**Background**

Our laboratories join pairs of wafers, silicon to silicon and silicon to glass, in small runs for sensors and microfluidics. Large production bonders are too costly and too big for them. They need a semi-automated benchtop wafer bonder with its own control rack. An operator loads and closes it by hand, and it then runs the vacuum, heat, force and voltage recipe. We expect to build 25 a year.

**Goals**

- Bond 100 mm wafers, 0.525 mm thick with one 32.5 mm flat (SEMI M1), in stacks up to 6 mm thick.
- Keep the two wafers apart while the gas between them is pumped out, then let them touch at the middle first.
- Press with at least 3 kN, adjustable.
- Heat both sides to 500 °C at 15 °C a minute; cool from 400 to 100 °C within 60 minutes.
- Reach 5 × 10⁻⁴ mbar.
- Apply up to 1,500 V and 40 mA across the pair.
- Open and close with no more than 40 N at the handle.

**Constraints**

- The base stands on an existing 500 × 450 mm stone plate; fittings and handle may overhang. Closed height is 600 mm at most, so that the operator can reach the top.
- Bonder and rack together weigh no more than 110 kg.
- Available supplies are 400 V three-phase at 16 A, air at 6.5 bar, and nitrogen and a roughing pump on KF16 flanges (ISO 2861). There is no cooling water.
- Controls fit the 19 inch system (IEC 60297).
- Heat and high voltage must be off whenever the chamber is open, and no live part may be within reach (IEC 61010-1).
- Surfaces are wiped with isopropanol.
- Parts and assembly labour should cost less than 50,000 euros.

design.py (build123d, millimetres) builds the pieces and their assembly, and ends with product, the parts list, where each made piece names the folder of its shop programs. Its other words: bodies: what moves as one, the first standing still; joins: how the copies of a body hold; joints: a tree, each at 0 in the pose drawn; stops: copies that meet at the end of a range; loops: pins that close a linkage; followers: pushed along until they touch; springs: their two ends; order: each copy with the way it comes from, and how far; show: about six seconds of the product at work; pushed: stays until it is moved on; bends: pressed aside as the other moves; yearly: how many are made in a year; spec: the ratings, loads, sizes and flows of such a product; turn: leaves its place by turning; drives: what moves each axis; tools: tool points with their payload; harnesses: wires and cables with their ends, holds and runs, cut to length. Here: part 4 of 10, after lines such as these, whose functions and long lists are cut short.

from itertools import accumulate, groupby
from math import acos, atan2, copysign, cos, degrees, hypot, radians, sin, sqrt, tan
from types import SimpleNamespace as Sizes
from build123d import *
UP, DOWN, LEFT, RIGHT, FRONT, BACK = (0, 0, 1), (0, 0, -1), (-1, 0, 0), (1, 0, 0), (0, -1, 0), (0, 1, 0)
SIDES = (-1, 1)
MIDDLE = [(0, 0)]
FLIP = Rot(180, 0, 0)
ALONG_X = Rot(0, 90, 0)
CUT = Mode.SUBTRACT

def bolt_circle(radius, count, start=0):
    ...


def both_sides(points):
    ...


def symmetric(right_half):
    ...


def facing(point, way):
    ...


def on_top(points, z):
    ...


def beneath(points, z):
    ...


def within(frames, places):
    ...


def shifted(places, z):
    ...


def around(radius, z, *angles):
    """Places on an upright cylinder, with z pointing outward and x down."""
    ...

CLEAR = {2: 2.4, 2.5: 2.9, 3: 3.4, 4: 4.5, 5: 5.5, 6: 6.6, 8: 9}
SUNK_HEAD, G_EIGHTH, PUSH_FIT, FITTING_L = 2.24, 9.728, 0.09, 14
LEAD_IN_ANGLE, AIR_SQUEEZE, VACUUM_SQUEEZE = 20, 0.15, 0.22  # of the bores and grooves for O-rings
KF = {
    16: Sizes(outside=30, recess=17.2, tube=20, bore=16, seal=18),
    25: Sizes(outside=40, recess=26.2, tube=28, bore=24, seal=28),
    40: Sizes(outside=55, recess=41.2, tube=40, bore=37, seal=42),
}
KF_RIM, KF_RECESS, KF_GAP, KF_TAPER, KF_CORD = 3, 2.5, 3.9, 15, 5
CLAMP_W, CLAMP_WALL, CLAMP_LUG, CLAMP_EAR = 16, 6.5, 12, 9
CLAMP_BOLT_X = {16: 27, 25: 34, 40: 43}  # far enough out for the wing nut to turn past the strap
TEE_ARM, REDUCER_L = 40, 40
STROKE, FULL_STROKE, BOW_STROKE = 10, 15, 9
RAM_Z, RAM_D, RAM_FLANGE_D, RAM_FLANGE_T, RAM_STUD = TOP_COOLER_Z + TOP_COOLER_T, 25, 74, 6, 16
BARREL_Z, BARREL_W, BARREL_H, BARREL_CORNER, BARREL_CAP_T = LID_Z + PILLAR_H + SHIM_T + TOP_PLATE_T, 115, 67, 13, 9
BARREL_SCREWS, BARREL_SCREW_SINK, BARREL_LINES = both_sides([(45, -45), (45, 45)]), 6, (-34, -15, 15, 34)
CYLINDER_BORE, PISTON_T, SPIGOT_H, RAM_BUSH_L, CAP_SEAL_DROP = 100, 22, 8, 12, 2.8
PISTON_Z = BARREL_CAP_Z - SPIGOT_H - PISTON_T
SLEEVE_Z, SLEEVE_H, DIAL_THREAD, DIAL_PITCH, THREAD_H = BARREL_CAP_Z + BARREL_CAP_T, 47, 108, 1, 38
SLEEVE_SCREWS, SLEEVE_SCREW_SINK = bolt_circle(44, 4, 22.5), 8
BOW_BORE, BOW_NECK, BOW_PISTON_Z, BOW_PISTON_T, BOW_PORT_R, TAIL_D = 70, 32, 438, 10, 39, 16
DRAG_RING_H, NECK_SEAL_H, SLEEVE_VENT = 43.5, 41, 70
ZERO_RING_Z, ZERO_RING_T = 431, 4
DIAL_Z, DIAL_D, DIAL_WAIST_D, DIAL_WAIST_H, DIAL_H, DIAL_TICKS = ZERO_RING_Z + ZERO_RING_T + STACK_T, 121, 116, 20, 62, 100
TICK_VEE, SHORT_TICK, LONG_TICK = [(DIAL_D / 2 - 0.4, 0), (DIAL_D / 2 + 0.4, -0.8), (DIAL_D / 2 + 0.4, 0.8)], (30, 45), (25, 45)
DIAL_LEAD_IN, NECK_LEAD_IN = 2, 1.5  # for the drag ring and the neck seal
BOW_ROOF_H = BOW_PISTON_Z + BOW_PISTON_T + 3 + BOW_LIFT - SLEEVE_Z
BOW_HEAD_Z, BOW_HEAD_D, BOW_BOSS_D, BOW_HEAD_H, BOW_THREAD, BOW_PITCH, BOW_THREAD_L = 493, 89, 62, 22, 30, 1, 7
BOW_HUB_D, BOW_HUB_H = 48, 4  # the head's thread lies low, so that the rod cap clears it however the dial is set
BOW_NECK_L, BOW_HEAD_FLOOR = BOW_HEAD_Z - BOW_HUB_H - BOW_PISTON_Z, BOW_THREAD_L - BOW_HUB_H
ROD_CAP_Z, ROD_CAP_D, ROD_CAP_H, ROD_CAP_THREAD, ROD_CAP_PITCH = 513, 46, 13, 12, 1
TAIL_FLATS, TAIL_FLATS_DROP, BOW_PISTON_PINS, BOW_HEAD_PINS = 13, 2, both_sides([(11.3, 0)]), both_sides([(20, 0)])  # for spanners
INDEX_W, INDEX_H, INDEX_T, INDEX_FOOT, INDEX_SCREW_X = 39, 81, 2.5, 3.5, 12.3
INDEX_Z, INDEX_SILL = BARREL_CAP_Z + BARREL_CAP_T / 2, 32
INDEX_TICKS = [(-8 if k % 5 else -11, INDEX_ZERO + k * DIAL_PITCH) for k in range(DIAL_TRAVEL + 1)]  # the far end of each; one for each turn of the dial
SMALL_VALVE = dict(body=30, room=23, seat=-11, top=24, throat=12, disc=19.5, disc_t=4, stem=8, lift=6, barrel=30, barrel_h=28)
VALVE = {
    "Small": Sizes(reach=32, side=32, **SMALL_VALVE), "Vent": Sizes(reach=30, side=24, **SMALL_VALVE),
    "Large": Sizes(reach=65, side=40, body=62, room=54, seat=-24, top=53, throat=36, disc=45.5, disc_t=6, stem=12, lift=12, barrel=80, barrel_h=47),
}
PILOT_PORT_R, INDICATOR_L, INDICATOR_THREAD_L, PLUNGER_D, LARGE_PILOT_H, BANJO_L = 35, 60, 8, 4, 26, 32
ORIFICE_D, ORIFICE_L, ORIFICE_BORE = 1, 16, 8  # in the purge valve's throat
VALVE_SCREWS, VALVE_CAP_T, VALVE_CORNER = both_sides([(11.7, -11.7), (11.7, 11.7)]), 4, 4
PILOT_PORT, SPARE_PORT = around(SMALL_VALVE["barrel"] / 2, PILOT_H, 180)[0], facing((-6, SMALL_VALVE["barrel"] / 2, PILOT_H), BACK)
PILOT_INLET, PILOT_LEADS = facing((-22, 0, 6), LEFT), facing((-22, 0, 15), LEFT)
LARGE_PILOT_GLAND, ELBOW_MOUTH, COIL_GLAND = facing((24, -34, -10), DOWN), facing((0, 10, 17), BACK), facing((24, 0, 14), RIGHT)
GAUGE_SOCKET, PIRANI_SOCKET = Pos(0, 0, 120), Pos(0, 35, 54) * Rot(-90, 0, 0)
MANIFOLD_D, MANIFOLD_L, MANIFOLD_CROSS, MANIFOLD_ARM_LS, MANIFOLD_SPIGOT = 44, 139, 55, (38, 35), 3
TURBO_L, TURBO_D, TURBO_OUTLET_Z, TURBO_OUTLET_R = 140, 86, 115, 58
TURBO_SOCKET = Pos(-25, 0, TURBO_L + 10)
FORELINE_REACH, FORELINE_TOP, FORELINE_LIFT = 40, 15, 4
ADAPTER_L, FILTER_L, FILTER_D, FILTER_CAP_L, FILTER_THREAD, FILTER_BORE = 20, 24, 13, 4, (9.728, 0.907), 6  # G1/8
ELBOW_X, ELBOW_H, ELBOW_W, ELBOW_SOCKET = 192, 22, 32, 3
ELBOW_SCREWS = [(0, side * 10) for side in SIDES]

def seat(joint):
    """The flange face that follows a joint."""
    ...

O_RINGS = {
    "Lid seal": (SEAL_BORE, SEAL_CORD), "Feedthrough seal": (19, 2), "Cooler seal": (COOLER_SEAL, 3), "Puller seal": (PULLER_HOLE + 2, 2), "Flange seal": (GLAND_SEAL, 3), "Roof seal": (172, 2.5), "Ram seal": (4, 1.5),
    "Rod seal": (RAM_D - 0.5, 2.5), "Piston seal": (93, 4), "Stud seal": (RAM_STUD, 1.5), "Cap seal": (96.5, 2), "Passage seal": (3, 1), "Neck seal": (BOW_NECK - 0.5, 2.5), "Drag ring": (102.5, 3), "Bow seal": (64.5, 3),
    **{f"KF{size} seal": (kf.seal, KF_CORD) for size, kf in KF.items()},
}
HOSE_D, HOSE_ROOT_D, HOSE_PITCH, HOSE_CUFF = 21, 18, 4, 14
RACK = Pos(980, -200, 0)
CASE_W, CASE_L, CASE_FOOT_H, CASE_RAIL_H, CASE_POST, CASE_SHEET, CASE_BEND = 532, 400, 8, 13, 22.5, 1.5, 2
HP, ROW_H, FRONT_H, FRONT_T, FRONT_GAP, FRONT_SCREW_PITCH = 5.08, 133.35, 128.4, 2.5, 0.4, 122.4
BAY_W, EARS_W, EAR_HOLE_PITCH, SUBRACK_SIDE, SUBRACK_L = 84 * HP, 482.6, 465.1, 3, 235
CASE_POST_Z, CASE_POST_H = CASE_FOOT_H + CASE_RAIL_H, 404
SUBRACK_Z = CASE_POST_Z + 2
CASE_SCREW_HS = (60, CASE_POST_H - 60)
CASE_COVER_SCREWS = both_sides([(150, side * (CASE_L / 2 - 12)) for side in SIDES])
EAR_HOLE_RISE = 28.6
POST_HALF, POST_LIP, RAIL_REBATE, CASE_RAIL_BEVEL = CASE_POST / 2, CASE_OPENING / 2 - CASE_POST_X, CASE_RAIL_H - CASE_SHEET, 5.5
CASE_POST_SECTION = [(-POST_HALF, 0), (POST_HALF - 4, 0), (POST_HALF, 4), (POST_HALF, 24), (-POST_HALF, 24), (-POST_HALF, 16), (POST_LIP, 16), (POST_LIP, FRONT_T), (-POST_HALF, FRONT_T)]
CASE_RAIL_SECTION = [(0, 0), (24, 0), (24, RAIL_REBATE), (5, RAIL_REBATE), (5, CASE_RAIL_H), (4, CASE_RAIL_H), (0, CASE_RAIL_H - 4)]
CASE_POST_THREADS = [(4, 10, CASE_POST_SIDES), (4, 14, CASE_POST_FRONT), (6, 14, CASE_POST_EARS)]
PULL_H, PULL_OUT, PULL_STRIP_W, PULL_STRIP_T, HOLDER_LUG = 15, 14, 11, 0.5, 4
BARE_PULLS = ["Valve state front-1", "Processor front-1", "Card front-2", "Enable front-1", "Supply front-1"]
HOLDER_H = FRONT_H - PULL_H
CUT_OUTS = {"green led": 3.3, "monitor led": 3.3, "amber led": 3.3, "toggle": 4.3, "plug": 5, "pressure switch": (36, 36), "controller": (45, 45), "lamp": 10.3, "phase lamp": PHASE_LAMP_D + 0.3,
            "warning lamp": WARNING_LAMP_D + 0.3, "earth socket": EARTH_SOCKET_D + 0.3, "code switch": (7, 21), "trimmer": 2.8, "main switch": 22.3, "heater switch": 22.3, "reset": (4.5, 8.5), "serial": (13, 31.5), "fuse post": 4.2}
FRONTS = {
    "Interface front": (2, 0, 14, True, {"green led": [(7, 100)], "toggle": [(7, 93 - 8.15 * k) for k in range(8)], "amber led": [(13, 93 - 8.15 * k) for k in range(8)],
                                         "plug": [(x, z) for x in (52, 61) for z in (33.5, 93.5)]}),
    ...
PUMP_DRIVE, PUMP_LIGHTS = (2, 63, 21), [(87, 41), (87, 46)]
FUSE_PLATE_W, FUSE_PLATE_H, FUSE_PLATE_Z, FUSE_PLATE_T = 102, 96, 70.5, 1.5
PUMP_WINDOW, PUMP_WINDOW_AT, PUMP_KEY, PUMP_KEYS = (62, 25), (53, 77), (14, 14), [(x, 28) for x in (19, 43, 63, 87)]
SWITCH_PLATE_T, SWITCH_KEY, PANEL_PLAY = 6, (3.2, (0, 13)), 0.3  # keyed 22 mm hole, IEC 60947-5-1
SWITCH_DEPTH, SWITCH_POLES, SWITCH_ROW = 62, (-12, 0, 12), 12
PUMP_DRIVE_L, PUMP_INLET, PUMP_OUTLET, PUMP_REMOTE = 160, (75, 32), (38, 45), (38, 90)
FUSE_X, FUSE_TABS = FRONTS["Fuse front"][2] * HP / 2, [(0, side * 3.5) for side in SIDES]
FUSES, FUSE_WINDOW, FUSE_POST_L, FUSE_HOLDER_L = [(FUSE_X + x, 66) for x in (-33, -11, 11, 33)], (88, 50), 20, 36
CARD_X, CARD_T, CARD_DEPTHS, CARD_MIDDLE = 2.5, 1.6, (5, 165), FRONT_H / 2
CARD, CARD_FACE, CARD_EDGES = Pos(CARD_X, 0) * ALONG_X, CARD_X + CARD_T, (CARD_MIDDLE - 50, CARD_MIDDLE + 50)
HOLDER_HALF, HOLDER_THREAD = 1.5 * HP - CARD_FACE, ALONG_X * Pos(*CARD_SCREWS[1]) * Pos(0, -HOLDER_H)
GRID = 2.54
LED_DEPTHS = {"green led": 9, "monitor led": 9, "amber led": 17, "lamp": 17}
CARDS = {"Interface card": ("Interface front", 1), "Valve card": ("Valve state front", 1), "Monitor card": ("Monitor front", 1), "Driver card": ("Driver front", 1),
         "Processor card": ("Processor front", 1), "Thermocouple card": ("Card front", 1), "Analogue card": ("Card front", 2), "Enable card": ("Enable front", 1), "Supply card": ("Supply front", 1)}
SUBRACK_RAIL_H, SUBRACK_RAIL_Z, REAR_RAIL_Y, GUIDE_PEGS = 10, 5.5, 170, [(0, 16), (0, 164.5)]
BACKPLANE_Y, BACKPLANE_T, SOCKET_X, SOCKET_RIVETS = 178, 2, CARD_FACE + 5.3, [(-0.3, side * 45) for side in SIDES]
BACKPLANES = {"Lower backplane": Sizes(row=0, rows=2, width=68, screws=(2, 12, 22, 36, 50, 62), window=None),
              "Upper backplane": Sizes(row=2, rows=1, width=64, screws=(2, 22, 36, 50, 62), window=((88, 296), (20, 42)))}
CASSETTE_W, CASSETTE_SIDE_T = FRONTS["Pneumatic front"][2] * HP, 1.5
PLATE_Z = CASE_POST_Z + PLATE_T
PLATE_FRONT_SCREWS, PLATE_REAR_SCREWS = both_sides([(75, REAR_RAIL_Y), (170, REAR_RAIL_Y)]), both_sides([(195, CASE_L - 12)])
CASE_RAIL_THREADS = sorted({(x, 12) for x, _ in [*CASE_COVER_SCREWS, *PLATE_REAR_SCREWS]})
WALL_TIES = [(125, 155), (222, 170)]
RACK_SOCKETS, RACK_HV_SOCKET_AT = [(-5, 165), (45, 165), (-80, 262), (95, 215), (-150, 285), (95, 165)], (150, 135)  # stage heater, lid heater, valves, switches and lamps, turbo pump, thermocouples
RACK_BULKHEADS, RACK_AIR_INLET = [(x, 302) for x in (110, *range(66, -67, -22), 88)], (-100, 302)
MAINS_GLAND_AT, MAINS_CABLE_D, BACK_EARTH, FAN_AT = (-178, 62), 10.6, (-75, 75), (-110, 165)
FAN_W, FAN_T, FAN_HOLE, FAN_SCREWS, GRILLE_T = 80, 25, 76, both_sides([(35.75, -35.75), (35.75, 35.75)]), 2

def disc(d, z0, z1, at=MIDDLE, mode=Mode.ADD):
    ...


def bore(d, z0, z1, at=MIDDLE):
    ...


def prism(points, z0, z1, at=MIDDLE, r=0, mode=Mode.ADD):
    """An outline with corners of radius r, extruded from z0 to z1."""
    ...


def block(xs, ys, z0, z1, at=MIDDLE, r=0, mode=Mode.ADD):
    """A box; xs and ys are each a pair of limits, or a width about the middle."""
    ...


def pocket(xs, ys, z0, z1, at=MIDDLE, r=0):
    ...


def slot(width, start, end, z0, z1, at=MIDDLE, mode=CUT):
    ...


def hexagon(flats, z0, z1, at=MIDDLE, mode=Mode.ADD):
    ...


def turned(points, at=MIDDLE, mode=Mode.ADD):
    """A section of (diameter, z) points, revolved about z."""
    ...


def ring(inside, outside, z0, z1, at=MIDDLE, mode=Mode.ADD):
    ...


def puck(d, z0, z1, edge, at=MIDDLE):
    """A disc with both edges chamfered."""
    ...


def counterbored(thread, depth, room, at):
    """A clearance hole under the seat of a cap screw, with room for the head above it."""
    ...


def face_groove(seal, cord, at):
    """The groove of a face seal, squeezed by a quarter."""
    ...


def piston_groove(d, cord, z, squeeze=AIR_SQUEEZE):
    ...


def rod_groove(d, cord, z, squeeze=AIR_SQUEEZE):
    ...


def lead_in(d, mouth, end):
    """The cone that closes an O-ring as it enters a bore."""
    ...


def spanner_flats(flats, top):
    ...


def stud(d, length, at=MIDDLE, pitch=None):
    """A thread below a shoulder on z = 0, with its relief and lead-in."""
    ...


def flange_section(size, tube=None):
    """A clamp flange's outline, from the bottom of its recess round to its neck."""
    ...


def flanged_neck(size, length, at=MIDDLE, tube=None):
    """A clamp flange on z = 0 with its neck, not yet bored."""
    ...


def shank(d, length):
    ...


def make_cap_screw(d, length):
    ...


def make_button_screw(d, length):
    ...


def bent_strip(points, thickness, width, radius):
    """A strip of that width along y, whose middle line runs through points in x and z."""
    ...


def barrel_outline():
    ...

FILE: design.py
def make_cylinder_cap():
    port = around(BARREL_W / 2, BARREL_CAP_T / 2, 90)
    with BuildPart() as cap:
        prism(barrel_outline(), 0, BARREL_CAP_T)
        chamfer(cap.edges().group_by(Axis.Z)[-1] + cap.edges().group_by(Axis.Z)[0], 0.5)
        counterbored(6, BARREL_CAP_T, BARREL_CAP_T, on_top(BARREL_SCREWS, BARREL_CAP_T - BARREL_SCREW_SINK))
        bore(3, -9, 0, [facing((side * INDEX_SCREW_X, -BARREL_W / 2, BARREL_CAP_T / 2), FRONT) for side in SIDES])
        # Spigot, piston stop, rod seal and the bow piston's air passage
        disc(CYLINDER_BORE - 0.2, 3 - SPIGOT_H, 0)
        disc(60, -SPIGOT_H, 0)
        piston_groove(CYLINDER_BORE, 2, -CAP_SEAL_DROP)
        bore(RAM_D + 0.1, -SPIGOT_H, BARREL_CAP_T)
        rod_groove(RAM_D, 2.5, 0)
        bore(4, BARREL_CAP_T - 9, BARREL_CAP_T, SLEEVE_SCREWS)
        bore(5, -5, 0, port)
        bore(2.5, BOW_PORT_R - BARREL_W / 2 - 2, 0, port)
        bore(2, BARREL_CAP_T / 2, BARREL_CAP_T, [(0, BOW_PORT_R)])
        bore(5.4, BARREL_CAP_T - 0.75, BARREL_CAP_T, [(0, BOW_PORT_R)])
    return cap.part


def make_piston():
    with BuildPart() as piston:
        puck(CYLINDER_BORE - 0.2, 0, PISTON_T, 1)
        piston_groove(CYLINDER_BORE, 4, PISTON_T / 2)
        bore(RAM_STUD + 0.1, 0, PISTON_T)
        face_groove(*O_RINGS["Stud seal"], [FLIP])
    return piston.part


def make_tail_rod():
    # Clamps the piston on the ram; the bow piston pushes on its shoulder
    foot = PISTON_Z + PISTON_T
    with BuildPart() as rod:
        puck(RAM_D, 0, BOW_PISTON_Z - foot, 0.5)
        disc(TAIL_D, 1, ROD_CAP_Z - foot)
        stud(ROD_CAP_THREAD, 7, beneath(MIDDLE, ROD_CAP_Z - foot), ROD_CAP_PITCH)
        bore(RAM_STUD, 0, 21)
        spanner_flats(TAIL_FLATS, ROD_CAP_Z - foot - TAIL_FLATS_DROP)
    return rod.part


def make_thread_sleeve():
    """Outside it carries the dial, inside it is the bow piston's cylinder."""
    with BuildPart() as sleeve:
        turned([(0, 0), (DIAL_THREAD, 0), (DIAL_THREAD, THREAD_H), (106.5, THREAD_H), (106.5, SLEEVE_H), (0, SLEEVE_H)])
        # Bore, seals, air passage and vent
        piston_groove(DIAL_THREAD, 3, DRAG_RING_H)
        bore(BOW_BORE, 0, BOW_ROOF_H)
        lead_in(BOW_BORE, 0, 2)
        bore(2 * BOW_PORT_R, BOW_ROOF_H - 3, BOW_ROOF_H)
        bore(BOW_NECK + 0.1, 0, SLEEVE_H)
        rod_groove(BOW_NECK, 2.5, NECK_SEAL_H)
        bore(2.5, 0, BOW_ROOF_H - 1, [(0, BOW_PORT_R)])
        pocket((0, DIAL_THREAD), 3, 0, 1, [Rot(0, 0, SLEEVE_VENT)])
        counterbored(4, SLEEVE_H, SLEEVE_H, on_top(SLEEVE_SCREWS, SLEEVE_H - SLEEVE_SCREW_SINK))
    return sleeve.part


def make_bow_piston():
    top, nose = BOW_NECK_L + BOW_THREAD_L, BOW_NECK - 2 * NECK_LEAD_IN * tan(radians(LEAD_IN_ANGLE))
    with BuildPart() as piston:
        puck(BOW_BORE - 0.1, 0, BOW_PISTON_T, 0.5)
        disc(44, 1, BOW_PISTON_T + 3)
        turned([(0, 1), (BOW_NECK, 1), (BOW_NECK, BOW_NECK_L - NECK_LEAD_IN), (nose, BOW_NECK_L), (0, BOW_NECK_L)])
        stud(BOW_THREAD, BOW_THREAD_L, beneath(MIDDLE, BOW_NECK_L), BOW_PITCH)
        piston_groove(BOW_BORE, 3, BOW_PISTON_T / 2)
        bore(TAIL_D + 0.5, 0, top)
        bore(2.5, top - 4, top, BOW_PISTON_PINS)
    return piston.part


def make_bow_head():
    """Lands on the dial's ledge and so ends the bow stroke."""
    recess = ROD_CAP_D + 4
    with BuildPart() as head:
        turned([(BOW_THREAD, -BOW_HUB_H), (BOW_HUB_D, -BOW_HUB_H), (BOW_HUB_D, 0), (BOW_HEAD_D, 0), (BOW_HEAD_D, 7), (BOW_HEAD_D - 2, 8), (BOW_BOSS_D, 8),
                (BOW_BOSS_D, BOW_HEAD_H - 1), (BOW_BOSS_D - 2, BOW_HEAD_H), (recess, BOW_HEAD_H), (recess, BOW_HEAD_FLOOR), (BOW_THREAD, BOW_HEAD_FLOOR)])
        bore(4, BOW_HEAD_FLOOR - 4, BOW_HEAD_FLOOR, BOW_HEAD_PINS)
    return head.part


def make_rod_cap():
    with BuildPart() as cap:
        puck(ROD_CAP_D, 0, ROD_CAP_H, 1)
        bore(ROD_CAP_THREAD, 0, ROD_CAP_H - 3)
        bore(5, ROD_CAP_H - 4, ROD_CAP_H, both_sides([(14, 0)]))
    return cap.part


def make_zero_ring():
    with BuildPart() as stop:
        puck(DIAL_D, 0, ZERO_RING_T, 0.5)
        bore(DIAL_THREAD, 0, ZERO_RING_T)
        bore(2.5, -8, 1, around(DIAL_D / 2, ZERO_RING_T / 2, 60))  # takes the locking screw
    return stop.part


def make_dial():
    """One turn is 1 mm of stack; each tick is 0.01 mm. Its ledge stops the platen 1 mm above the stack that is set."""
    ledge = BOW_HEAD_Z - BOW_STROKE - DIAL_Z
    with BuildPart() as dial:
        turned([(0, 0), (DIAL_WAIST_D, 0), (DIAL_WAIST_D, DIAL_WAIST_H), (DIAL_D, DIAL_WAIST_H), (DIAL_D, DIAL_H - 5), (DIAL_D - 10, DIAL_H), (0, DIAL_H)])
        bore(BOW_HEAD_D + 4, ledge, DIAL_H)
        prism(TICK_VEE, *SHORT_TICK, [Rot(0, 0, 360 * k / DIAL_TICKS) for k in range(DIAL_TICKS) if k % 5], mode=CUT)
        prism(TICK_VEE, *LONG_TICK, [Rot(0, 0, 360 * k / DIAL_TICKS) for k in range(0, DIAL_TICKS, 5)], mode=CUT)
        # Thread, lead-in and ledge
        bore(DIAL_THREAD, 0, ledge - 6)
        lead_in(DIAL_THREAD, 0, DIAL_LEAD_IN)
        bore(BOW_HUB_D + 2, 0, DIAL_H)
    return dial.part


def make_index_plate():
    """The dial is read through the window, whole millimetres at its shoulder on the sunk scale; the origin lies between the screws."""
    face, bottom, sill = INDEX_FOOT + INDEX_T, -7.5, INDEX_SILL
    with BuildPart() as plate:
        block(INDEX_W, (bottom, bottom + INDEX_H), INDEX_FOOT, face, r=2)
        block(INDEX_W, (bottom, BARREL_CAP_T / 2), 0, face, r=2)
        pocket((-16, 8.5), (sill, sill + 28), face - 1, face, r=2)
        pocket((-4.5, 8.5), (sill, sill + 28), 0, face, r=2)
        bore(11, 0, face, [(2, sill + 29)])
        for x, y in INDEX_TICKS:
            prism([(0, -0.2), (0.4, 0.2), (-0.4, 0.2)], x, -4, [Pos(0, y, face - 1) * Location(Plane.YZ)], mode=CUT)
        slot(CLEAR[3], (0, -1), (0, 5), 0, face, both_sides([(INDEX_SCREW_X, 0)]))
    return plate.part


# ---------------------------------------------------------------- vacuum fittings


def make_centring_ring(size):
    kf = KF[size]
    with BuildPart() as centring:
        ring(kf.recess - 1.7, kf.recess - 0.2, -KF_GAP / 2 - 2, KF_GAP / 2 + 2)
        ring(kf.recess - 1.7, kf.seal, -KF_GAP / 2, KF_GAP / 2)
    return centring.part


def clamp_half(size, side):
    """Half a ring whose 15 degree flanks draw two flanges together."""
    rim, throat = KF[size].outside, KF[size].outside - 8
    flank = lambda d: KF_GAP / 2 + KF_RIM + (rim - d) / 2 * tan(radians(KF_TAPER))
    outside = rim + 2 * CLAMP_WALL
    half = [(rim + 4, flank(rim + 4)), (throat, flank(throat)), (throat, CLAMP_W / 2), (outside - 4, CLAMP_W / 2), (outside, CLAMP_W / 2 - 2.5)]
    turned([*half, *((d, -z) for d, z in reversed(half))])
    pocket(2 * outside, (-1, outside) if side < 0 else (-outside, 1), -CLAMP_W, CLAMP_W)


def make_clamp_jaw(size):
    """The half of a hinged clamp that carries the swing bolt."""
    rim, lug, bolt = KF[size].outside / 2, KF[size].outside / 2 + CLAMP_LUG, CLAMP_BOLT_X[size]
    with BuildPart() as jaw:
        clamp_half(size, -1)
        slot(8, (-lug, 0), (-rim - 6, -6), -2.5, 2.5, mode=Mode.ADD)
        block((rim + 2.5, bolt + 5), (-11, -2), -6.5, 6.5, r=3)
        pocket((bolt - 3, bolt + 6), (-12, -9), -2.7, 2.7)
        disc(5, -6, CLAMP_EAR + 12, [facing((bolt, 0, 0), BACK)])
    return jaw.part


def make_clamp_strap(size):
    """The half of a hinged clamp that the wing nut bears on."""
    rim, lug, bolt = KF[size].outside / 2, KF[size].outside / 2 + CLAMP_LUG, CLAMP_BOLT_X[size]
    with BuildPart() as strap:
        clamp_half(size, 1)
        slot(8, (-lug, 0), (-rim - 6, 6), -6, 6, mode=Mode.ADD)
        disc(4, -7, 7, [(-lug, 0)])
        pocket((-lug - 6, -rim - 3), (-6, 4.5), -2.6, 2.6)
        block((rim + 2.5, bolt + 6), (2, CLAMP_EAR), -6.5, 6.5, r=2)
        pocket((bolt - 2.7, bolt + 7), (0, CLAMP_EAR + 1), -2.7, 2.7)
    return strap.part


def make_tee():
    ends = [Pos(0, 0, -TEE_ARM), Pos(0, 0, TEE_ARM) * FLIP, ALONG_X * Pos(0, 0, TEE_ARM) * FLIP]
    with BuildPart() as tee:
        flanged_neck(16, TEE_ARM, ends[:2])
        flanged_neck(16, TEE_ARM, ends[2:], tube=KF[16].tube - 0.4)
        bore(KF[16].bore, -TEE_ARM, TEE_ARM)
        bore(KF[16].bore - 0.4, 0, TEE_ARM, ends[2:])
    return tee.part


def make_reducer():
    neck = 13
    with BuildPart() as reducer:
        flanged_neck(25, REDUCER_L / 2, tube=neck)
        flanged_neck(16, REDUCER_L / 2, [Pos(0, 0, REDUCER_L) * FLIP], tube=neck)
        bore(neck - 3, 0, REDUCER_L)
    return reducer.part


def make_manifold():
    """A KF40 flange at one end, at the other a spigot for the chamber valve's weld port; two KF16 stubs are welded into the cross hole."""
    end = MANIFOLD_L - MANIFOLD_CROSS + MANIFOLD_SPIGOT
    with BuildPart() as manifold:
        flanged_neck(40, MANIFOLD_L, [Pos(0, 0, -MANIFOLD_CROSS)], tube=MANIFOLD_D)
        disc(KF[40].tube, 0, end)
        bore(KF[40].bore, -MANIFOLD_CROSS, end)
        bore(KF[16].tube, -MANIFOLD_D, MANIFOLD_D, [ALONG_X])
    return manifold.part


def make_service_elbow():
    # Takes a hose from above and the outside line from behind
    half, arms = ELBOW_W / 2, [Pos(0, 0, 0), facing((0, 0, 0), BACK)]
    with BuildPart() as elbow:
        block(ELBOW_W - 4, (-ELBOW_W, half), -half, half)
        bore(KF[16].bore, -9, half, arms[:1])
        bore(KF[16].bore - 1, 0, half, arms[1:])
        bore(KF[16].tube, half - ELBOW_SOCKET, half, arms)
        bore(4, -10, 0, [facing((x, -ELBOW_W, z), FRONT) for x, z in ELBOW_SCREWS])
    return elbow.part


def make_hose(first, points, last):
    """Corrugated KF16 hose, built round the middle of its first joint."""
    cuffs = [Pos(-first.position) * seat(joint) * Pos(0, 0, HOSE_CUFF) for joint in (first, last)]
    through = [cuffs[0].position, *(Vector(p) - first.position for p in points), cuffs[1].position]
    chords = [0, *accumulate((b - a).length for a, b in zip(through, through[1:]))]
    path = Edge.make_spline(through, [cuffs[0].z_axis.direction, -cuffs[1].z_axis.direction], parameters=chords, scale=False)
    count = 2 * round(path.length / HOSE_PITCH)
    stations = path.locations([k / count for k in range(count + 1)], frame_method=FrameMethod.CORRECTED)
    end = [(KF[16].bore, KF_RECESS), *flange_section(16), (KF[16].tube, HOSE_CUFF - 1)]
    circles = [(stations[0] * Pos(0, 0, z - HOSE_CUFF), d) for d, z in end]
    circles += [(station, HOSE_D if k % 2 else HOSE_ROOT_D) for k, station in enumerate(stations)]
    circles += [(stations[-1] * Pos(0, 0, HOSE_CUFF - z), d) for d, z in reversed(end)]
    circles += [(station, KF[16].bore) for station in stations[::-2]]
    edges = [place * Edge.make_circle(d / 2) for place, d in circles]
    with BuildPart() as hose:
        add(Solid(Shell([Face.make_surface_from_curves(a, b) for a, b in zip(edges, edges[1:] + edges[:1])])), clean=False)
    return hose.part


# ---------------------------------------------------------------- angle valves: air opens them, a spring shuts them


def valve_body_inside(v, port):
    # Ports, seat and the stem's guide
    bore(port, 0, v.side, [ALONG_X])
    bore(v.throat, -v.reach, 0)
    bore(v.room, v.seat, v.top - 8)
    bore(v.stem + 0.05, 0, v.top + v.lift)


def make_small_valve_body(word):
    """With its actuator's barrel and the four screws that hold the cap."""
    v = VALVE[word]
    head = v.top + v.barrel_h
    with BuildPart() as body:
        block(v.body, v.body, v.seat - 5, v.top)
        chamfer(body.edges().filter_by(Axis.Z), 2.5)
        flanged_neck(16, v.reach, [Pos(0, 0, -v.reach)])
        flanged_neck(16, v.side - 10, [ALONG_X * Pos(0, 0, v.side) * FLIP])
        block(v.barrel, v.barrel, v.top, head, r=VALVE_CORNER)
        with Locations(*on_top(VALVE_SCREWS, head + 1.5)):
            add(make_cap_screw(3, 5))
        valve_body_inside(v, KF[16].bore)
        bore(3, -6, 0, [PILOT_PORT, SPARE_PORT])
    return body.part


def make_large_valve_body():
    """Its side port is a socket for a welded tube."""
    v = VALVE["Large"]
    with BuildPart() as body:
        flanged_neck(40, v.reach, [Pos(0, 0, -v.reach)])
        turned([(0, v.seat - 5), (v.body - 4, v.seat - 5), (v.body, v.seat - 3), (v.body, v.top), (0, v.top)])
        disc(MANIFOLD_D, 0, v.side, [ALONG_X])
        valve_body_inside(v, KF[40].bore)
        bore(KF[40].tube + 0.1, v.side - MANIFOLD_SPIGOT, v.side, [ALONG_X])
    return body.part


def make_purge_orifice():
    # Meters the nitrogen, 0.2 l/s or 40 mbar a second; the gas presses its collar on the valve body
    d = VALVE["Small"].throat + 0.04
    with BuildPart() as orifice:
        turned([(0, -1.5), (14, -1.5), (14, 0), (d, 0), (d, ORIFICE_L - 0.5), (d - 1, ORIFICE_L), (0, ORIFICE_L)])
        bore(ORIFICE_BORE, -1.5, ORIFICE_L - 2)
        bore(ORIFICE_D, 0, ORIFICE_L)
    return orifice.part


def make_valve_poppet(word):
    """The large one's stem ends in a rod, which lies flush in the indicator when the valve is shut, and stands out by the lift when it is open."""
    v = VALVE[word]
    with BuildPart() as poppet:
        disc(v.disc, v.seat, v.seat + v.disc_t)
        disc(v.stem, v.seat, v.top)
        if word == "Large":
            puck(PLUNGER_D, 0, v.top + v.barrel_h + INDICATOR_L, 0.5)
    return poppet.part


def make_large_valve_barrel():
    """z = 0 lies on the valve body."""
    v = VALVE["Large"]
    with BuildPart() as barrel:
        turned([(0, 0), (v.body + 4, 0), (v.barrel - 4, 8), (v.barrel, v.barrel_h - 2), (v.barrel - 4, v.barrel_h), (0, v.barrel_h)])
        bore(v.stem + 0.05, 0, v.lift)
        bore(PLUNGER_D + 0.05, 0, v.barrel_h)
        bore(12, v.barrel_h - 12, v.barrel_h)
        bore(5, v.barrel_h - 9, v.barrel_h, [(PILOT_PORT_R, 0)])
    return barrel.part


def make_small_valve_cap():
    with BuildPart() as cap:
        block(SMALL_VALVE["barrel"], SMALL_VALVE["barrel"], 0, VALVE_CAP_T, r=VALVE_CORNER)
        bore(CLEAR[3], 0, VALVE_CAP_T, VALVE_SCREWS)
        pocket(7, 7, 1.5, VALVE_CAP_T, VALVE_SCREWS, r=1.5)
        bore(1.5, 0, VALVE_CAP_T, [(0, 8)])
    return cap.part


def make_small_pilot():
    """3/2 solenoid pilot on an M3 spigot; x runs down the valve."""
    with BuildPart() as pilot:
        shank(3, 3)
        block((-22, 4.5), 12, 0, 12, r=1)
        block((-22, -8), 12, 12, 19, r=1)
        bore(1.2, -3, 4)
        bore(4, -6, 0, [PILOT_INLET])
    return pilot.part


def make_large_pilot():
    """3/2 solenoid pilot with coil and plug; a banjo screw holds it, so that it needn't turn."""
    with BuildPart() as pilot:
        block((-14, 10), (-14, 20), 0, LARGE_PILOT_H, r=1.5)
        block((-14, 10), (-44, -14.5), 0, 28, r=2)
        block((-10, 6), (-46, 0), 4, 22)
        block((10, 34), (-43, -17), 2, 26, r=3)
        puck(14, -14, 0, 2, [LARGE_PILOT_GLAND])
        bore(5.2, 0, LARGE_PILOT_H)
        bore(5, 20, 26, [(-4, 12)])
        bore(5, -6, 0, [facing((10, 4, 13), RIGHT)])
    return pilot.part


def make_banjo_screw():
    with BuildPart() as screw:
        add(make_button_screw(5, BANJO_L))
        bore(2.5, -BANJO_L, -12)
        bore(2, -3, 3, around(0, -14, 0))
    return screw.part


def make_silencer(flats, length):
    with BuildPart() as silencer:
        shank(5, 4)
        hexagon(flats, 0, 4)
        turned([(0, 4), (flats - 0.2, 4), (0.7 * flats, length), (0, length)])
        bore(2.5, -4, length - 2)
        bore(1.5, -flats, flats, around(0, length - 3.5, 0, 90))
    return silencer.part


def make_elbow_fitting():
    with BuildPart() as fitting:
        shank(5, 4)
        hexagon(11, 0, 6)
        puck(12, 5, 24, 1.5)
        disc(10, -10, 0, [ELBOW_MOUTH])
        bore(4, -6, 0, [ELBOW_MOUTH])
    return fitting.part


def make_position_indicator():
    with BuildPart() as indicator:
        prism([(-20, -10), (-12, -18), (14, -18), (14, 18), (-12, 18), (-20, 10)], 0, INDICATOR_L, r=3)
        chamfer(indicator.edges().group_by(Axis.Z)[-1], 1.5)
        shank(12, INDICATOR_THREAD_L)
        bore(PLUNGER_D + 0.1, -INDICATOR_THREAD_L, INDICATOR_L)
        bore(9, INDICATOR_L - 4, INDICATOR_L)
        bore(5, INDICATOR_L - 4, INDICATOR_L, [(2, side * 11) for side in SIDES])
    return indicator.part


# ---------------------------------------------------------------- pump, gauges and filter


def make_turbo_case():
    outlet = ALONG_X * Pos(-TURBO_OUTLET_Z, 0, TURBO_OUTLET_R) * FLIP
    with BuildPart() as case:
        flanged_neck(40, 16)
        turned([(0, 14), (KF[40].tube, 14), (TURBO_D - 8, 26), (TURBO_D - 8, 84), (TURBO_D, 84), (TURBO_D, TURBO_L - 2), (TURBO_D - 4, TURBO_L), (0, TURBO_L)])
        for z in (88, 94):
            ring(TURBO_D - 8, TURBO_D + 1, z, z + 3, mode=CUT)
        flanged_neck(16, 25, [outlet])
        turned([(0, 0), (KF[40].bore, 0), (KF[40].bore, 17), (70, 29), (70, 122), (12.1, 122), (12.1, 136), (0, 136)], mode=CUT)
        bore(12, 0, 30, [outlet])
        disc(17, -10, 0, [TURBO_SOCKET])
        ring(11, 14, -8, 0, [TURBO_SOCKET], mode=CUT)
    return case.part


def make_turbo_rotor():
    with BuildPart() as rotor:
        for z in range(34, 80, 9):
            disc(68, z, z + 3)
        pocket((14, 40), 4, 30, 84, [Rot(0, 0, a) for a in range(0, 360, 45)])
        disc(24, 32, 84)
        disc(60, 84, 106)
        disc(12, 84, 135.9)
    return rotor.part


def make_foreline_valve():
    reach = FORELINE_REACH
    side = ALONG_X * Pos(0, 0, reach) * FLIP
    with BuildPart() as valve:
        flanged_neck(16, reach, [Pos(0, 0, -reach)])
        puck(50, -20, FORELINE_TOP, 3)
        flanged_neck(16, reach - 15, [side])
        disc(14, 0, FORELINE_TOP + 36)
        bore(KF[16].bore, -reach, 0)
        bore(26, -10, 10)
        bore(KF[16].bore, 0, reach, [side])
        bore(10.1, 0, 34 + FORELINE_LIFT)
    return valve.part


def make_foreline_plunger():
    with BuildPart() as plunger:
        disc(22, -10, -6)
        disc(10, -6, 34)
    return plunger.part


def make_foreline_coil():
    with BuildPart() as coil:
        block(36, 36, 0, 34, r=4)
        bore(14, 0, 34)
    return coil.part


def make_coil_plug():
    with BuildPart() as plug:
        block(26, 26, 0, 24, r=3)
        puck(13, -12, 0, 1.5, [COIL_GLAND])
    return plug.part


def make_vent_adapter():
    with BuildPart() as adapter:
        flanged_neck(16, ADAPTER_L, tube=13)
        hexagon(14, ADAPTER_L - 9, ADAPTER_L - 1)
        bore(FILTER_BORE, 0, ADAPTER_L)
        bore(FILTER_THREAD[0], ADAPTER_L - 9, ADAPTER_L)
    return adapter.part


def make_vent_filter():
    """A slotted sleeve round a sintered cartridge."""
    with BuildPart() as vent:
        disc(FILTER_D, 0, FILTER_L)
        disc(FILTER_THREAD[0], -7, 0)
        for z in (3, 13.5):
            pocket((2.5, FILTER_D), 1.5, z, z + 8.5, [Rot(0, 0, a) for a in range(0, 360, 45)])
        bore(FILTER_BORE, -7, FILTER_L)
    return vent.part


def make_filter_cap():
    with BuildPart() as cap:
        disc(FILTER_D, 0, FILTER_CAP_L)
        fillet(cap.edges().sort_by(Axis.Z)[-1], 1.5)
        disc(FILTER_BORE, -1.5, 0)
    return cap.part


def make_thermal_gauge():
    """Two trimmers face the front; the socket faces the back."""
    foot, top, front, back = 22, 61, -15, 29
    with BuildPart() as gauge:
        block(46, (front, back), foot, top, r=3)
        chamfer(gauge.edges().group_by(Axis.Z)[-1], 1)
        flanged_neck(16, foot + 1)
        bore(10, 0, 30)
        bore(4.5, top - 2, top, both_sides([(18.5, front + 4.5), (18.5, back - 4.5)]))
        pocket(34, 22, top - 0.4, top, [(0, (front + back) / 2)], r=2)  # seat of the rating plate
        bore(3, -3, 0, [facing((side * 9.5, front, foot + 16), FRONT) for side in SIDES])
        block(18, 16, -10, 0, [PIRANI_SOCKET], r=1)
    return gauge.part


def make_gauge_head():
    with BuildPart() as head:
        flanged_neck(25, 30, tube=25)
        puck(54, 24, 32, 1)
        puck(65, 29, 56, 2)
        bore(20, 0, 48)
    return head.part


def make_gauge_housing():
    with BuildPart() as housing:
        block(60, 60, 56, GAUGE_SOCKET.position.Z, r=14)
        chamfer(housing.edges().group_by(Axis.Z)[-1], 3)
    return housing.part


# ---------------------------------------------------------------- control rack


def make_case_post():
    """Corner section, drawn for the front right; its lip carries the subracks."""
    with BuildPart() as post:
        prism(CASE_POST_SECTION, 0, CASE_POST_H)
        for d, depth, mouths in CASE_POST_THREADS:
            bore(d, -depth, 0, mouths)
    return post.part


def make_case_rail():
    """Trim rail, drawn for the top front; the cover lies in its rebate."""
    with BuildPart() as rail:
        prism(CASE_RAIL_SECTION, -CASE_W / 2 + CASE_SHEET, CASE_W / 2 - CASE_SHEET, [Location(Plane.YZ)])
        prism(bolt_circle(CASE_RAIL_BEVEL, 4), -30, 1, [Location(Plane.XZ) * Pos(side * (CASE_W / 2 - CASE_SHEET), CASE_RAIL_H) for side in SIDES], mode=CUT)
        bore(4, 0, CASE_RAIL_H, CASE_RAIL_THREADS)
    return rail.part


def make_case_cover():
    """Top or bottom sheet with two skirts; z = 0 is its inner face."""
    edge, skirt = (CASE_W - CASE_SHEET) / 2, CASE_SHEET - CASE_RAIL_H
    with BuildPart() as cover:
        bent_strip([(-edge, skirt), (-edge, CASE_SHEET / 2), (edge, CASE_SHEET / 2), (edge, skirt)], CASE_SHEET, CASE_L - 10.4, CASE_BEND)
        bore(CLEAR[4], 0, CASE_SHEET, CASE_COVER_SCREWS)
    return cover.part


def make_case_side():
    with BuildPart() as side:
        block(CASE_L - 10.4, (0.3, CASE_POST_H - 0.3), 0, CASE_SHEET)
        bore(CLEAR[4], 0, CASE_SHEET, both_sides([(CASE_L / 2 - 14, z) for z in CASE_SCREW_HS]))
    return side.part


def make_case_back():
    with BuildPart() as back:
        block(EARS_W, (0.5, CASE_POST_H - 0.5), 0, CASE_SHEET)
        bore(CLEAR[4], 0, CASE_SHEET, both_sides([(EAR_HOLE_PITCH / 2, z) for z in CASE_SCREW_HS]))
        slot(4, (0, 330), (0, 380), 0, CASE_SHEET, [(x, 0) for x in range(-180, 181, 15)])
        bore(20.2, 0, CASE_SHEET, [*RACK_SOCKETS, MAINS_GLAND_AT])
        bore(16.2, 0, CASE_SHEET, [RACK_AIR_INLET])
        bore(12.2, 0, CASE_SHEET, [*RACK_BULKHEADS, RACK_HV_SOCKET_AT])
        bore(FAN_HOLE, 0, CASE_SHEET, [FAN_AT])
        bore(CLEAR[4], 0, CASE_SHEET, [BACK_EARTH, *within([Pos(*FAN_AT)], on_top(FAN_SCREWS, 0))])
    return back.part


def make_case_foot():
    with BuildPart() as foot:
        turned([(0, 0), (20, 0), (16.8, -CASE_FOOT_H), (0, -CASE_FOOT_H)])
    return foot.part


def front_place(row, pitch):
    """The lower left corner of a front's face; x runs right, y up and z toward the operator."""
    return Pos(pitch * HP - BAY_W / 2, 0, SUBRACK_Z + row * ROW_H + (ROW_H - FRONT_H) / 2) * Location(Plane.XZ)


def front_places(name):
    row, pitches = FRONTS[name][:2]
    return [front_place(row, pitch) for pitch in (pitches if isinstance(pitches, tuple) else [pitches])]


def front_screws(width):
    xs = [1.5 * HP] if width < 10 else [1.5 * HP, (width - 1.5) * HP]
    return [(x, (FRONT_H + side * FRONT_SCREW_PITCH) / 2) for x in xs for side in SIDES]


def pull_screws(width):
    return [(x, PULL_H) for x, _ in front_screws(width)[::2]]


def holder_screws(name):
    _, _, width, pulls, fittings = FRONTS[name]
    xs = [1.5 * HP] if width < 10 or "earth socket" in fittings else [1.5 * HP, (width - 1.5) * HP]
    return [(x, HOLDER_H) for x in xs if pulls and "fuse post" not in fittings]


def fittings_of(kind):
    return [RACK * place * Pos(x, z) for name in FRONTS for place in front_places(name) for x, z in FRONTS[name][4].get(kind, [])]


FRONT_SCREWS = [place * Pos(x, z) for name in FRONTS for place in front_places(name) for x, z in front_screws(FRONTS[name][2])]
FRONT_SCREWS += [front_place(*PUMP_DRIVE[:2]) * Pos(x, z) for x, z in front_screws(PUMP_DRIVE[2])]
HOLDERS = [RACK * place * Pos(x, z) for name in FRONTS for place in front_places(name) for x, z in holder_screws(name)]

PULLS = [(FRONTS[name][2], RACK * place) for name in FRONTS if FRONTS[name][3] for place in front_places(name)]
PULL_STRIPS = [(FRONTS[name][2], RACK * place) for name in FRONTS if FRONTS[name][3] for n, place in enumerate(front_places(name), 1) if f"{name}-{n}" not in BARE_PULLS]
SLOTS = {card: front_places(front)[number - 1] for card, (front, number) in CARDS.items()}
(CASSETTE,) = front_places("Pneumatic front")
CASSETTE_SIDES = [CASSETTE * Pos(x, 0) * ALONG_X for x in (CARD_FACE - CASSETTE_SIDE_T, CASSETTE_W - CARD_FACE)]
# A guide under and over each card and each side of the cassette
GUIDES = [Pos(middle.X, 0, middle.Z) * turn * Pos(0, 0, SUBRACK_RAIL_Z + (SUBRACK_RAIL_H - ROW_H) / 2)
          for middle in ((place * Pos(0, CARD_MIDDLE, CARD_T / 2)).position for place in [*within(SLOTS.values(), [CARD]), *CASSETTE_SIDES]) for turn in (Rot(0, 0, 0), Rot(0, 180, 0))]


def lower_holders(name):
    """How many of a pull's screws also hold a card or a side of the cassette."""
    return 2 if name == "Pneumatic front" else int((name, 1) in CARDS.values())


def backplane_place(name):
    return front_place(BACKPLANES[name].row, 0) * Pos(0, 0, -BACKPLANE_Y - BACKPLANE_T)


def backplane_screws(name):
    board = BACKPLANES[name]
    return [((pitch - 0.5) * HP, k * ROW_H + z) for pitch in board.screws for k in range(board.rows) for _, z in front_screws(1)]


def backplane_slots(name):
    """The middle of each card's socket."""
    middles = {card: (backplane_place(name).inverse() * place * Pos(SOCKET_X, CARD_MIDDLE)).position for card, place in SLOTS.items()}
    return {card: (round(middle.X, 3), round(middle.Y, 3)) for card, middle in middles.items() if 0 < middle.Y < BACKPLANES[name].rows * ROW_H}


BACKPLANE_SCREWS = [backplane_place(name) * screw for name in BACKPLANES for screw in beneath(backplane_screws(name), 0)]
WALL_MOUNTS = [Location(Plane(origin=(BAY_W / 2, y, z), x_dir=FRONT, z_dir=LEFT)) for y, z in WALL_TIES]


def in_subrack(places, first_row, rows):
    """Those of the rack's places that lie in a subrack, from its origin."""
    return [place for place in within([Pos(0, 0, -SUBRACK_Z - first_row * ROW_H)], places) if 0 < place.position.Z < rows * ROW_H]


def subrack_threads(first_row, rows):
    """Size, depth and mouth of the threads for fronts, backplane, mounting plate and tie mounts."""
    kinds = [(2.5, 9.5, shifted(FRONT_SCREWS, -FRONT_T)), (2.5, 9.5, shifted(BACKPLANE_SCREWS, -BACKPLANE_T)), (4, 8, beneath(PLATE_FRONT_SCREWS, PLATE_Z)), (3, SUBRACK_SIDE, WALL_MOUNTS)]
    return [(d, depth, mouth) for d, depth, places in kinds for mouth in in_subrack(places, first_row, rows)]


def make_subrack(first_row, rows):
    high, face = rows * ROW_H, Location(Plane.XZ)
    rails = [(y, k * ROW_H + z) for k in range(rows) for z in (SUBRACK_RAIL_Z, ROW_H - SUBRACK_RAIL_Z) for y in (FRONT_T + 8, REAR_RAIL_Y)]
    with BuildPart() as subrack:
        block(SUBRACK_SIDE, (0, SUBRACK_L), 0.4, high - 0.4, both_sides([((BAY_W + SUBRACK_SIDE) / 2, 0)]))
        block((EARS_W - BAY_W) / 2, (0, FRONT_T), 0.4, high - 0.4, both_sides([((EARS_W + BAY_W) / 4, 0)]))
        block(BAY_W, 16, -SUBRACK_RAIL_H / 2, SUBRACK_RAIL_H / 2, [Pos(0, y, z) for y, z in rails])
        slot(7, (-1.5, 0), (1.5, 0), -FRONT_T, 0, [face * Pos(x, z) for x, z in both_sides([(EAR_HOLE_PITCH / 2, (k + 0.5) * ROW_H + side * EAR_HOLE_RISE) for k in range(rows) for side in SIDES])])
        for (d, depth), holes in groupby(subrack_threads(first_row, rows), key=lambda hole: hole[:2]):
            bore(d, -depth, 0, [mouth for *_, mouth in holes])
        bore(2, -4, 0, in_subrack(within(GUIDES, on_top(GUIDE_PEGS, 0)), first_row, rows))
        # Bow handles
        with BuildSketch(*(Plane.YZ.offset(side * (BAY_W / 2 + 7)) for side in SIDES)), Locations((0, high / 2)):
            RectangleRounded(80, high - 16, 18)
            RectangleRounded(68, high - 28, 12, mode=CUT)
            Rectangle(80, high, align=(Align.MIN, Align.CENTER), mode=CUT)
        extrude(amount=5, both=True)
    return subrack.part


def make_front(name):
    """z = 0 is the face."""
    _, _, width, pulls, fittings = FRONTS[name]
    with BuildPart() as front:
        block((FRONT_GAP / 2, width * HP - FRONT_GAP / 2), (0, FRONT_H), -FRONT_T, 0)
        bore(CLEAR[2.5], -FRONT_T, 0, [*front_screws(width), *holder_screws(name), *(pull_screws(width) if pulls else [])])
        for kind, points in fittings.items():
            if isinstance(CUT_OUTS[kind], tuple):
                pocket(*CUT_OUTS[kind], -FRONT_T, 0, points)
            else:
                bore(CUT_OUTS[kind], -FRONT_T, 0, points)
            if kind in ("main switch", "heater switch"):
                pocket(*SWITCH_KEY, -FRONT_T, 0, points)
            if kind == "fuse post":
                pocket(*FUSE_WINDOW, -FRONT_T, 0, [(FUSE_X, FUSES[0][1])], r=4)
    return front.part


def make_fuse_plate():
    with BuildPart() as plate:
        block(FUSE_PLATE_W, FUSE_PLATE_H, 0, FUSE_PLATE_T, [(FRONTS["Fuse front"][2] * HP / 2, FUSE_PLATE_Z)], r=3)
        bore(CLEAR[2.5], 0, FUSE_PLATE_T, FRONTS["Fuse front"][4]["fuse post"])
    return plate.part


def make_fuse_carrier():
    # Stands back on four posts, so that the fuses' caps lie under the cover plate
    with BuildPart() as carrier:
        block(FUSE_PLATE_W, (22, 109), 0, FUSE_PLATE_T, [(FUSE_X, 0)], r=3)
        bore(CLEAR[2.5], 0, FUSE_PLATE_T, FRONTS["Fuse front"][4]["fuse post"])
        bore(12.2, 0, FUSE_PLATE_T, FUSES)
    return carrier.part


def make_fuse_post():
    """Self-clinching standoff, flush with the front's face."""
    with BuildPart() as post:
        ring(2.5, CUT_OUTS["fuse post"] + PUSH_FIT, -FUSE_POST_L, 0)
    return post.part


def make_fuse_holder():
    with BuildPart() as holder:
        puck(15, 0, 3, 0.5)
        puck(11, 2, 12, 1)
        pocket(7, 1.2, 10.5, 12)
        disc(12, -12, 0)
        disc(10.5, 6 - FUSE_HOLDER_L, 0)
        block(6.3, 0.8, -FUSE_HOLDER_L, -20, FUSE_TABS)
    return holder.part


def make_pull(width):
    """A narrow handle is cored at each pitch, a wide one along its length."""
    section = [(PULL_H + y, z) for y, z in symmetric([(4, 0), (4, 7), (6.5, 12), (6.5, PULL_OUT)])]
    length, middle = (0, width * HP), [(0, PULL_H)]
    with BuildPart() as pull:
        prism(section, FRONT_GAP, width * HP - FRONT_GAP, [Location(Plane.YZ)])
        pocket(length, PULL_STRIP_W + 0.2, PULL_OUT - PULL_STRIP_T, PULL_OUT, middle)
        if width < 10:
            pocket(HP - 2, 7, 10, PULL_OUT, [((k + 0.5) * HP, PULL_H) for k in range(width)])
        else:
            pocket(length, 7, 10, PULL_OUT, middle)
        bore(2.5, 0, PULL_OUT, pull_screws(width))
    return pull.part


def make_pull_strip(width):
    with BuildPart() as strip:
        block((FRONT_GAP, width * HP - FRONT_GAP), PULL_STRIP_W, PULL_OUT - PULL_STRIP_T, PULL_OUT, [(0, PULL_H)])
    return strip.part


def make_card_holder(hole):
    """The front's screw passes the lug; the card is screwed to the side of the block."""
    with BuildPart() as holder:
        block(2 * HOLDER_HALF, 6, -FRONT_T - HOLDER_LUG, -FRONT_T)
        block(2 * HOLDER_HALF, (-7.5, -2.7), -12, -FRONT_T)
        bore(hole, -FRONT_T - HOLDER_LUG, 0)
        bore(2.5, -HOLDER_HALF, HOLDER_HALF, [HOLDER_THREAD])
    return holder.part


def make_instrument(cut_out, bezel, high, depth, window, keys, face=0):
    """Panel instrument with a sunk display and a row of keys; a seam parts its face from a separate panel frame."""
    with BuildPart() as instrument:
        block(bezel, bezel, 0, high, r=1.5)
        chamfer(instrument.edges().group_by(Axis.Z)[-1], 1)
        block(*(size - PANEL_PLAY for size in cut_out), -depth, 0)
        if face:
            pocket(face + 2, face + 2, high - 1.5, high, r=1)
            block(face, face, high - 1.5, high, r=0.5)
        pocket(*window, high - 1, high, [(0, bezel / 8)])
        block(7, 5, high, high + 0.8, [(9.5 * (k - (keys - 1) / 2), -0.27 * bezel) for k in range(keys)], r=1)
    return instrument.part


def make_instrument_collar(cut_out):
    """Ratchets over the case and holds it against the front."""
    with BuildPart() as collar:
        block(cut_out[0] + 3, cut_out[1] + 3, -FRONT_T - 12, -FRONT_T, r=1)
        pocket(*(size - PANEL_PLAY for size in cut_out), -FRONT_T - 12, 0)
    return collar.part


def make_display(window):
    with BuildPart() as display:
        block(*window, -1, -0.2)
    return display.part


def make_pump_drive():
    width = PUMP_DRIVE[2] * HP
    with BuildPart() as drive:
        block((FRONT_GAP / 2, width - FRONT_GAP / 2), (0, FRONT_H), -FRONT_T, 0)
        block((4, width - 8), (12, FRONT_H - 12), -PUMP_DRIVE_L, -FRONT_T)
        # Sockets for mains, pump and remote control
        for at, size in ((PUMP_INLET, (26, 18)), (PUMP_OUTLET, (26, 9)), (PUMP_REMOTE, (13, 8))):
            pocket(*size, -PUMP_DRIVE_L, 8 - PUMP_DRIVE_L, [at], r=1)
        block(2, 4, -PUMP_DRIVE_L, 8 - PUMP_DRIVE_L, within([Pos(*PUMP_INLET)], on_top([(-7, -2), (0, 2), (7, -2)], 0)))  # IEC 60320 C14
        bore(CLEAR[2.5], -FRONT_T, 0, front_screws(PUMP_DRIVE[2]))
        pocket(*PUMP_WINDOW, -1, 0, [PUMP_WINDOW_AT])
        pocket(*PUMP_KEY, -1, 0, PUMP_KEYS)
        bore(2, -0.5, 0, PUMP_LIGHTS)
        puck(5, -1, 1, 0.5, [(x, z) for x in (6, width - 6) for z in (26, 101)])
    return drive.part


def card_face_from(kind):
    """Where the card's face lies, along x from a fitting's axis."""
    return CARD_FACE - max(x for *_, fittings in FRONTS.values() for x, _ in fittings.get(kind, []))


def make_card_led(kind, high):
    """Looks through the front; its legs run back and turn sideways into the card."""
    lens, depth, legs = CUT_OUTS[kind] - 0.3, LED_DEPTHS[kind], [(0, side * GRID / 2) for side in SIDES]
    with BuildPart() as led:
        disc(lens, -1.5 - lens, high)
        fillet(led.edges().sort_by(Axis.Z)[-1], 0.35 * lens)
        block(0.5, 0.5, -depth, -4, legs)
        block((card_face_from(kind) - CARD_T - 0.5, 0.25), 0.5, -depth - 0.25, 0.25 - depth, legs)
    return led.part


def make_toggle():
    with BuildPart() as toggle:
        turned([(0, -4), (4, -4), (4, 2), (2, 2), (2.8, 9), (0, 9.5)])
        block((card_face_from("toggle"), 3), 7, -13.5, -3)
    return toggle.part


def make_reset_key():
    with BuildPart() as key:
        block((card_face_from("reset"), 3), 8, -12, -4)
        block(4, 8, -4, 3, r=1.5)
    return key.part


def make_code_switch():
    half = -card_face_from("code switch")
    with BuildPart() as switch:
        block(2 * half, 8 * GRID, -16, 0.5)
        block((-1, 2.5), 1.5, 0.5, 2, [(0, (k - 3.5) * GRID) for k in range(8)])
    return switch.part


def make_trimmer():
    with BuildPart() as trimmer:
        block((card_face_from("trimmer"), 2), 4.8, -14, -4.5)
        disc(2.2, -4.5, -1.5)
        pocket(3, 0.5, -2.2, 0)
    return trimmer.part


def make_serial_socket():
    with BuildPart() as socket:
        block((card_face_from("serial"), 5), 20, -15, -3)
        block(12.5, 31, -3, 1, r=1)
        prism([(-4, -8.5), (4, -7.2), (4, 7.2), (-4, 8.5)], 1, 6, r=2)
        prism([(-3.4, -7.8), (3.4, -6.7), (3.4, 6.7), (-3.4, 7.8)], 1.5, 6, r=1.5, mode=CUT)
        disc(1, 1, 5.5, [(-1.4, 2.77 * k) for k in range(-2, 3)] + [(1.4, 2.77 * (k + 0.5)) for k in range(-2, 2)])
        bore(3, 0, 1, [(0, side * 12.5) for side in SIDES])
    return socket.part


def make_rotary_switch(header):
    """Cam switch with a square plate; header is the height of a label strip above it."""
    with BuildPart() as switch:
        block(48, 48, 0, SWITCH_PLATE_T, r=3)
        if header:
            block(48, (20, 24 + header), 0, SWITCH_PLATE_T - 1, r=2)
        disc(22, -22, 0)
        block(SWITCH_KEY[0] - PANEL_PLAY, (0, SWITCH_KEY[1][1] - PANEL_PLAY), -FRONT_T, 0)
        bore(6.1, -20, SWITCH_PLATE_T)
    return switch.part


def make_contact_block():
    """Locks on the switch's neck behind the front."""
    with BuildPart() as contacts:
        block(44, 44, -SWITCH_DEPTH, -FRONT_T, r=4)
        bore(4.5, -SWITCH_DEPTH, 8 - SWITCH_DEPTH, [(x, side * SWITCH_ROW) for x in SWITCH_POLES for side in SIDES])
        bore(22, -22, 0)
    return contacts.part


def make_switch_handle(boss, reach):
    """The grip points along x."""
    with BuildPart() as handle:
        puck(boss, 0, 10, 1.5)
        prism([(2 - boss / 2, -5), (reach, -6.5), (reach, 6.5), (2 - boss / 2, 5)], 5, 24, r=3)
        disc(6, -20, 0)
    return handle.part
